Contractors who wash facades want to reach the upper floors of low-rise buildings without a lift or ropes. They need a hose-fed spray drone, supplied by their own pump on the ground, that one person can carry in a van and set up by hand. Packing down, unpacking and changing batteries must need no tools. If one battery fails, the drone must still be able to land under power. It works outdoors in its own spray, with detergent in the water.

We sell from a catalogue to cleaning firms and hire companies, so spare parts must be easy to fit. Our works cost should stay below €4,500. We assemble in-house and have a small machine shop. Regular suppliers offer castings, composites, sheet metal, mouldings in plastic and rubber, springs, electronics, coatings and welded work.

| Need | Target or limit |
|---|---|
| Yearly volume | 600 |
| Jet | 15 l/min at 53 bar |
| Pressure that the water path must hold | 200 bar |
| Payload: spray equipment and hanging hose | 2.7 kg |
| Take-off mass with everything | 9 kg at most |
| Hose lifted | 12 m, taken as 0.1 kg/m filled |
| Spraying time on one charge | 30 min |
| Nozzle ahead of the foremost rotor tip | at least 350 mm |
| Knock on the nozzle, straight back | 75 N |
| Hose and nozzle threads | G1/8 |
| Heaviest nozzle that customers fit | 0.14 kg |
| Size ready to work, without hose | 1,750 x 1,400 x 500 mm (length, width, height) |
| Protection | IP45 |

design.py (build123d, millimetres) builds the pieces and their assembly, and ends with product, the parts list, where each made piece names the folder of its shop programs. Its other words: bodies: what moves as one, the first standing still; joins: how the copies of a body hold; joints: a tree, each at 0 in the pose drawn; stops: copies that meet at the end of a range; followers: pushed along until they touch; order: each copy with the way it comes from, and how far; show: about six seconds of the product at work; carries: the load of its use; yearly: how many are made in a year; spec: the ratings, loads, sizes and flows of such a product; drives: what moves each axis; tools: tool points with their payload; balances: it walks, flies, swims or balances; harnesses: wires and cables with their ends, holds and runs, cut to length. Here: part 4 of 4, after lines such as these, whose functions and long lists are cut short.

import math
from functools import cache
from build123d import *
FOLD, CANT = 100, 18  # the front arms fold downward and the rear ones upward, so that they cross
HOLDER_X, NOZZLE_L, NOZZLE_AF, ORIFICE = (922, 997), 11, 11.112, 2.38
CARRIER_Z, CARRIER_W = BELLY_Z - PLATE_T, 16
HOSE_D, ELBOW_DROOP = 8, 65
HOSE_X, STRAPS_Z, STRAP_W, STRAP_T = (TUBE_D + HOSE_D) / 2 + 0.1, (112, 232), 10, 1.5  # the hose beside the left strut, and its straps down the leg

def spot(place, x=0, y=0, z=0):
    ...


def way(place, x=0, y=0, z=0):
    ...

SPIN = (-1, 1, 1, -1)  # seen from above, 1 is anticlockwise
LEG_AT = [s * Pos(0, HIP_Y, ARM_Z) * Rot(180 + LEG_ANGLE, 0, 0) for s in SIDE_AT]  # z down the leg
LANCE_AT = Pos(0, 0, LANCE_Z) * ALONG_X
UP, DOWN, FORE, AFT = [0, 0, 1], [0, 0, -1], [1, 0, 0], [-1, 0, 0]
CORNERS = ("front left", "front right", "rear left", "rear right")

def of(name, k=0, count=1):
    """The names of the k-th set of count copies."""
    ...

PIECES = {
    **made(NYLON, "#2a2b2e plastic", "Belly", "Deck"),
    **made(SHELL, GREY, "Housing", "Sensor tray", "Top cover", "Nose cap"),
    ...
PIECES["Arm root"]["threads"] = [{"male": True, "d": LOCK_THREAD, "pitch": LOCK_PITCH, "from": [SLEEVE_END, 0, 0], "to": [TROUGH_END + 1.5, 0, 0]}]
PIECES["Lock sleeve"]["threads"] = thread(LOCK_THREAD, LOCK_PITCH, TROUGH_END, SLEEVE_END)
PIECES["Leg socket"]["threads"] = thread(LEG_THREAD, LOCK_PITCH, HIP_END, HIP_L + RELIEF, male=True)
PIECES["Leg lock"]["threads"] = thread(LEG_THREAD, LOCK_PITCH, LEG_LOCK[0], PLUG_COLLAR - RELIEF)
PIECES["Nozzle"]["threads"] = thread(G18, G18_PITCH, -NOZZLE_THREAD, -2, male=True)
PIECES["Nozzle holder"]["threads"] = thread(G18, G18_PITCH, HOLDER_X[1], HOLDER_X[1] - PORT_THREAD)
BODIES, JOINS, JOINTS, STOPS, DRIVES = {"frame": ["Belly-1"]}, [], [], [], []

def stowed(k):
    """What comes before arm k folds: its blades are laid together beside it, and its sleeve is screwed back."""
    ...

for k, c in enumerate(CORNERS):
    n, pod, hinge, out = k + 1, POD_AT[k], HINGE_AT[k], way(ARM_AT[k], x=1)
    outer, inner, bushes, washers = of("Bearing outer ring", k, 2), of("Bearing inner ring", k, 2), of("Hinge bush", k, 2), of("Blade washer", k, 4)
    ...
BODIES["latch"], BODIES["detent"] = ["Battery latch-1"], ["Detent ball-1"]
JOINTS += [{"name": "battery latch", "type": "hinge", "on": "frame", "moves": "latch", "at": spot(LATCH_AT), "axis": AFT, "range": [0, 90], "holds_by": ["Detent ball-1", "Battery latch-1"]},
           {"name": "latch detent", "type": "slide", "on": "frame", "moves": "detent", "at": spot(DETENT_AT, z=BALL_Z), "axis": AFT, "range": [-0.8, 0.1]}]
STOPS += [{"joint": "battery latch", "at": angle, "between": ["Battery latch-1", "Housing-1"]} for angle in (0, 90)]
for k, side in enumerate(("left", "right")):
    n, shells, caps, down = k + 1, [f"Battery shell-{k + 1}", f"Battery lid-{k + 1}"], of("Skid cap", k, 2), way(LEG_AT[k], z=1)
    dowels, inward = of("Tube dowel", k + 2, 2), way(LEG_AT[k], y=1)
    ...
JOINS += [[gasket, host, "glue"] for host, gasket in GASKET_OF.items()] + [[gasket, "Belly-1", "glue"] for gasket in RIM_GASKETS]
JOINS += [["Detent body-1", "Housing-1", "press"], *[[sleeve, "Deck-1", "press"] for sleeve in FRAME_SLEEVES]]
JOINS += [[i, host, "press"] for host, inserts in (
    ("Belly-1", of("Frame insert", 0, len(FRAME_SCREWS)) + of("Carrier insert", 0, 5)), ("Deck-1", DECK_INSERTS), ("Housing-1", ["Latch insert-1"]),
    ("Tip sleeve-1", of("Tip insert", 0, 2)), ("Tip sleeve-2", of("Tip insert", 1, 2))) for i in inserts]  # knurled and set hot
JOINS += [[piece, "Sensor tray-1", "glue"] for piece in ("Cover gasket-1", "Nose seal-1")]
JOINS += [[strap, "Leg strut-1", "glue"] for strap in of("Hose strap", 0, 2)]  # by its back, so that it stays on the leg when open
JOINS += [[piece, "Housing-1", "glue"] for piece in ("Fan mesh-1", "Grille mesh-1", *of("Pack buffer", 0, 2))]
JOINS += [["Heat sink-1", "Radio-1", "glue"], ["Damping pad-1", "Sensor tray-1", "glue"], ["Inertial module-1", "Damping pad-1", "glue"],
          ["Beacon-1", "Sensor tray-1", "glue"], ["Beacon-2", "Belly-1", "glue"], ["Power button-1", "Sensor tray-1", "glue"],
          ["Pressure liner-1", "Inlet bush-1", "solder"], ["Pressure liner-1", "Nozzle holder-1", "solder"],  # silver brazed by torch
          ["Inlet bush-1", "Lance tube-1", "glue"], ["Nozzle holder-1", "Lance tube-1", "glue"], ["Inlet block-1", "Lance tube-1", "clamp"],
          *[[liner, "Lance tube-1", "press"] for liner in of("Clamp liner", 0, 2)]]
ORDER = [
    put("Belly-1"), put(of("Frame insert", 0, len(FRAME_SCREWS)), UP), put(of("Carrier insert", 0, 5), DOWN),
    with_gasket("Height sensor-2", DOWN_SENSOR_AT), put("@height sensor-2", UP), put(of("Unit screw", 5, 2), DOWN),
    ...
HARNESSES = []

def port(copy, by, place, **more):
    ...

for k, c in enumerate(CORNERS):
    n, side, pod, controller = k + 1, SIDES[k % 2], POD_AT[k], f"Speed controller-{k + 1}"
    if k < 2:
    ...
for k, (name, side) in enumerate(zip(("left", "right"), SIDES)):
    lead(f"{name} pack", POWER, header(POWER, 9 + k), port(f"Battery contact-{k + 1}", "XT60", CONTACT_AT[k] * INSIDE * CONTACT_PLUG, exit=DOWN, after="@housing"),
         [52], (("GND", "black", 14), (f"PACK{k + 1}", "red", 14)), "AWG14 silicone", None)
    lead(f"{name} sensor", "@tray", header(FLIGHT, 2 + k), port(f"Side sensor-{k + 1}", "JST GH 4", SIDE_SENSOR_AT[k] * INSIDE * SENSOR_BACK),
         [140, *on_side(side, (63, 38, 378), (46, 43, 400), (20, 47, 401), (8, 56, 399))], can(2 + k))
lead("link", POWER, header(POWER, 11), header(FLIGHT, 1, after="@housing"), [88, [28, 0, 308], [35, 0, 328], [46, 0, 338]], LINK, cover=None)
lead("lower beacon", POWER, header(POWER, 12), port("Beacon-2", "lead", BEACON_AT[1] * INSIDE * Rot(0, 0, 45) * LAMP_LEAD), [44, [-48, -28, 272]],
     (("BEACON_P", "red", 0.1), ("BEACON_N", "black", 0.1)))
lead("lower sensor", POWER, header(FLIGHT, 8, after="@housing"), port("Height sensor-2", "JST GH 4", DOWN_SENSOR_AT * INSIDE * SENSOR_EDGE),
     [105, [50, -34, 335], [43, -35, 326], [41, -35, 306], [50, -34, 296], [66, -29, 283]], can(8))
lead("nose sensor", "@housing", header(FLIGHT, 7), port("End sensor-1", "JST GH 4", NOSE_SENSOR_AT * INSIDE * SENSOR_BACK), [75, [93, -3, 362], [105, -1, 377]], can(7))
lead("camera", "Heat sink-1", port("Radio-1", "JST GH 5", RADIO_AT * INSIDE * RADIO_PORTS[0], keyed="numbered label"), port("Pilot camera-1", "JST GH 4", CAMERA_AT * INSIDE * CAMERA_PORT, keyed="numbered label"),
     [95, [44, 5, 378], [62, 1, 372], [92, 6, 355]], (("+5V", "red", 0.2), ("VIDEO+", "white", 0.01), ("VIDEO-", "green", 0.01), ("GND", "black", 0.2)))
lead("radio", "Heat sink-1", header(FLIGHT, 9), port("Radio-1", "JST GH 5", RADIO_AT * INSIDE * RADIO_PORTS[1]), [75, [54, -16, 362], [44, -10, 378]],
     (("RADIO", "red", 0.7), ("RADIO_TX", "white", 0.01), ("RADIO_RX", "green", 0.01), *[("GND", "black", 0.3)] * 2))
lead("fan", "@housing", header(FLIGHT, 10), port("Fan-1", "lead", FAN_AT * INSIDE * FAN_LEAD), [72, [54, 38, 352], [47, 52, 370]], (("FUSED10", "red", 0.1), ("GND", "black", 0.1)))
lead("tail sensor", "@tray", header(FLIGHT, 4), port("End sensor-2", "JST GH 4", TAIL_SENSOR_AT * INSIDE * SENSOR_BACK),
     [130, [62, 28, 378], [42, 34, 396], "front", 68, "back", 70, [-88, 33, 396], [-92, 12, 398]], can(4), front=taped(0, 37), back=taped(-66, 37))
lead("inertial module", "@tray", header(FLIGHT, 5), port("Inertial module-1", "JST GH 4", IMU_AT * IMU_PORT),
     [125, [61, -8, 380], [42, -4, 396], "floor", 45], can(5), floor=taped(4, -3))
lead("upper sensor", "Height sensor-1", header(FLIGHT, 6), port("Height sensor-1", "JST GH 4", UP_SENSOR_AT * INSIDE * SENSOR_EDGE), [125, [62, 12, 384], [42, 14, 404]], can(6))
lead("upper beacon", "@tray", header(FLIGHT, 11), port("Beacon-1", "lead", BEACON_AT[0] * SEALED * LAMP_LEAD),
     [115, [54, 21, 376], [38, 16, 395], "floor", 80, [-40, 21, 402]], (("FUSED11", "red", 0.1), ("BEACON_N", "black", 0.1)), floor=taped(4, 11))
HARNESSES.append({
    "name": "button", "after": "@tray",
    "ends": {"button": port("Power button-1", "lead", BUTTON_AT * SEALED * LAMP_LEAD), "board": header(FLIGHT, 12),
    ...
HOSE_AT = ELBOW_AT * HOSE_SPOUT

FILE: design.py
HOSE_HELD = [LEG_AT[0] * Pos(-HOSE_X, 0, z) for z in STRAPS_Z]
HARNESSES.append({
    "name": "water hose",
    "ends": {"lance": port("Hose tail-1", "fitting", HOSE_AT),
             "pump": {"by": "open", "at": [68, 554, HOSE_D / 2], "out": [-0.24, -0.97, 0]}},
    "holds": {name: {"by": strap, "at": spot(p), "along": way(p, z=1)} for name, strap, p in zip(("upper", "lower"), of("Hose strap", 0, 2), HOSE_HELD)},
    "runs": [["lance", 235, [-169, 18, 203], [-152, 36, 191], [-105, 64, 201], [-47, 90, 217], "upper", 122, "lower", 424, [-19, 205, 32], [-7, 268, 8], [24, 378, 4], "pump"]],
    "cables": [{"kind": "blue PU hose 8x5, aramid braid, 200 bar, with a 200 bar hand coupling 120 mm below the lower strap", "d": HOSE_D, "from": "lance", "to": "pump"}]})


def rotors(turns):
    return {f"{c} rotor": 360 * turns * s for c, s in zip(CORNERS, SPIN)}


def folds(corners, angle):
    return {f"{c} fold": angle for c in corners}


STOWED = {name: value for k in range(4) for name, value in stowed(k).items()}

product = {
    "name": "Facade cleaning spray drone",
    "yearly": 600,
    "pieces": PIECES,
    "bodies": BODIES,
    "joins": JOINS,
    "joints": JOINTS,
    "stops": STOPS,
    "followers": [{"joint": "latch detent", "between": ["Detent ball-1", "Battery latch-1"], "toward": 1}],
    "drives": DRIVES,
    "tools": [{"on": "Lance carrier-1", "at": [0, 0, CARRIER_Z], "payload_kg": 2.7},  # the airframe's rating: spray kit and hanging hose count toward it
              {"on": "Nozzle-1", "at": spot(LANCE_AT, z=HOLDER_X[1] + NOZZLE_L), "payload_kg": 0.14}],  # a rotary nozzle is the heaviest that it takes
    "balances": True,
    "harnesses": HARNESSES,
    "order": ORDER,
    "show": [{"light": True, "seconds": 0.3}, {"move": rotors(8), "seconds": 3.5, "steady": True},
             {"move": {**STOWED, **{name: angle + STOWED[name] for name, angle in rotors(8).items()}}, "seconds": 1.2},
             {"move": folds(CORNERS[2:], FOLD), "seconds": 1}, {"move": folds(CORNERS[:2], FOLD), "seconds": 1}],
    "carries": [{"on": ["Nozzle-1"], "newtons": 25, "way": AFT}, {"on": ["Leg strut-1"], "newtons": 18}],  # the jet's recoil, the hanging hose
    "spec": {
        "grams": 7200,  # 6.3 kg of aircraft, and an estimated 0.9 kg of spray kit
        "volts": 52.8, "watts": 1060, "run_hours": 0.5,
        "ip": 45,  # the body has gaskets, cloth, drains and varnished boards; the sealant in the pods' seams is not drawn
        "mates": [["Inlet bush-1", "G1/8"]],
        "loads": [{"on": "Nozzle-1", "newtons": 75, "way": AFT}, {"in": "Pressure liner-1", "bar": 200},
                  *[{"on": f"Motor base-{k + 1}", "newtons": 48, "way": UP} for k in (0, 2)]],
        "flows": [{"of": "water", "bar": 53, "in": spot(HOSE_AT, z=-2), "out": spot(LANCE_AT, z=HOLDER_X[1] + 8.5), "bore": 1.5}]},
}
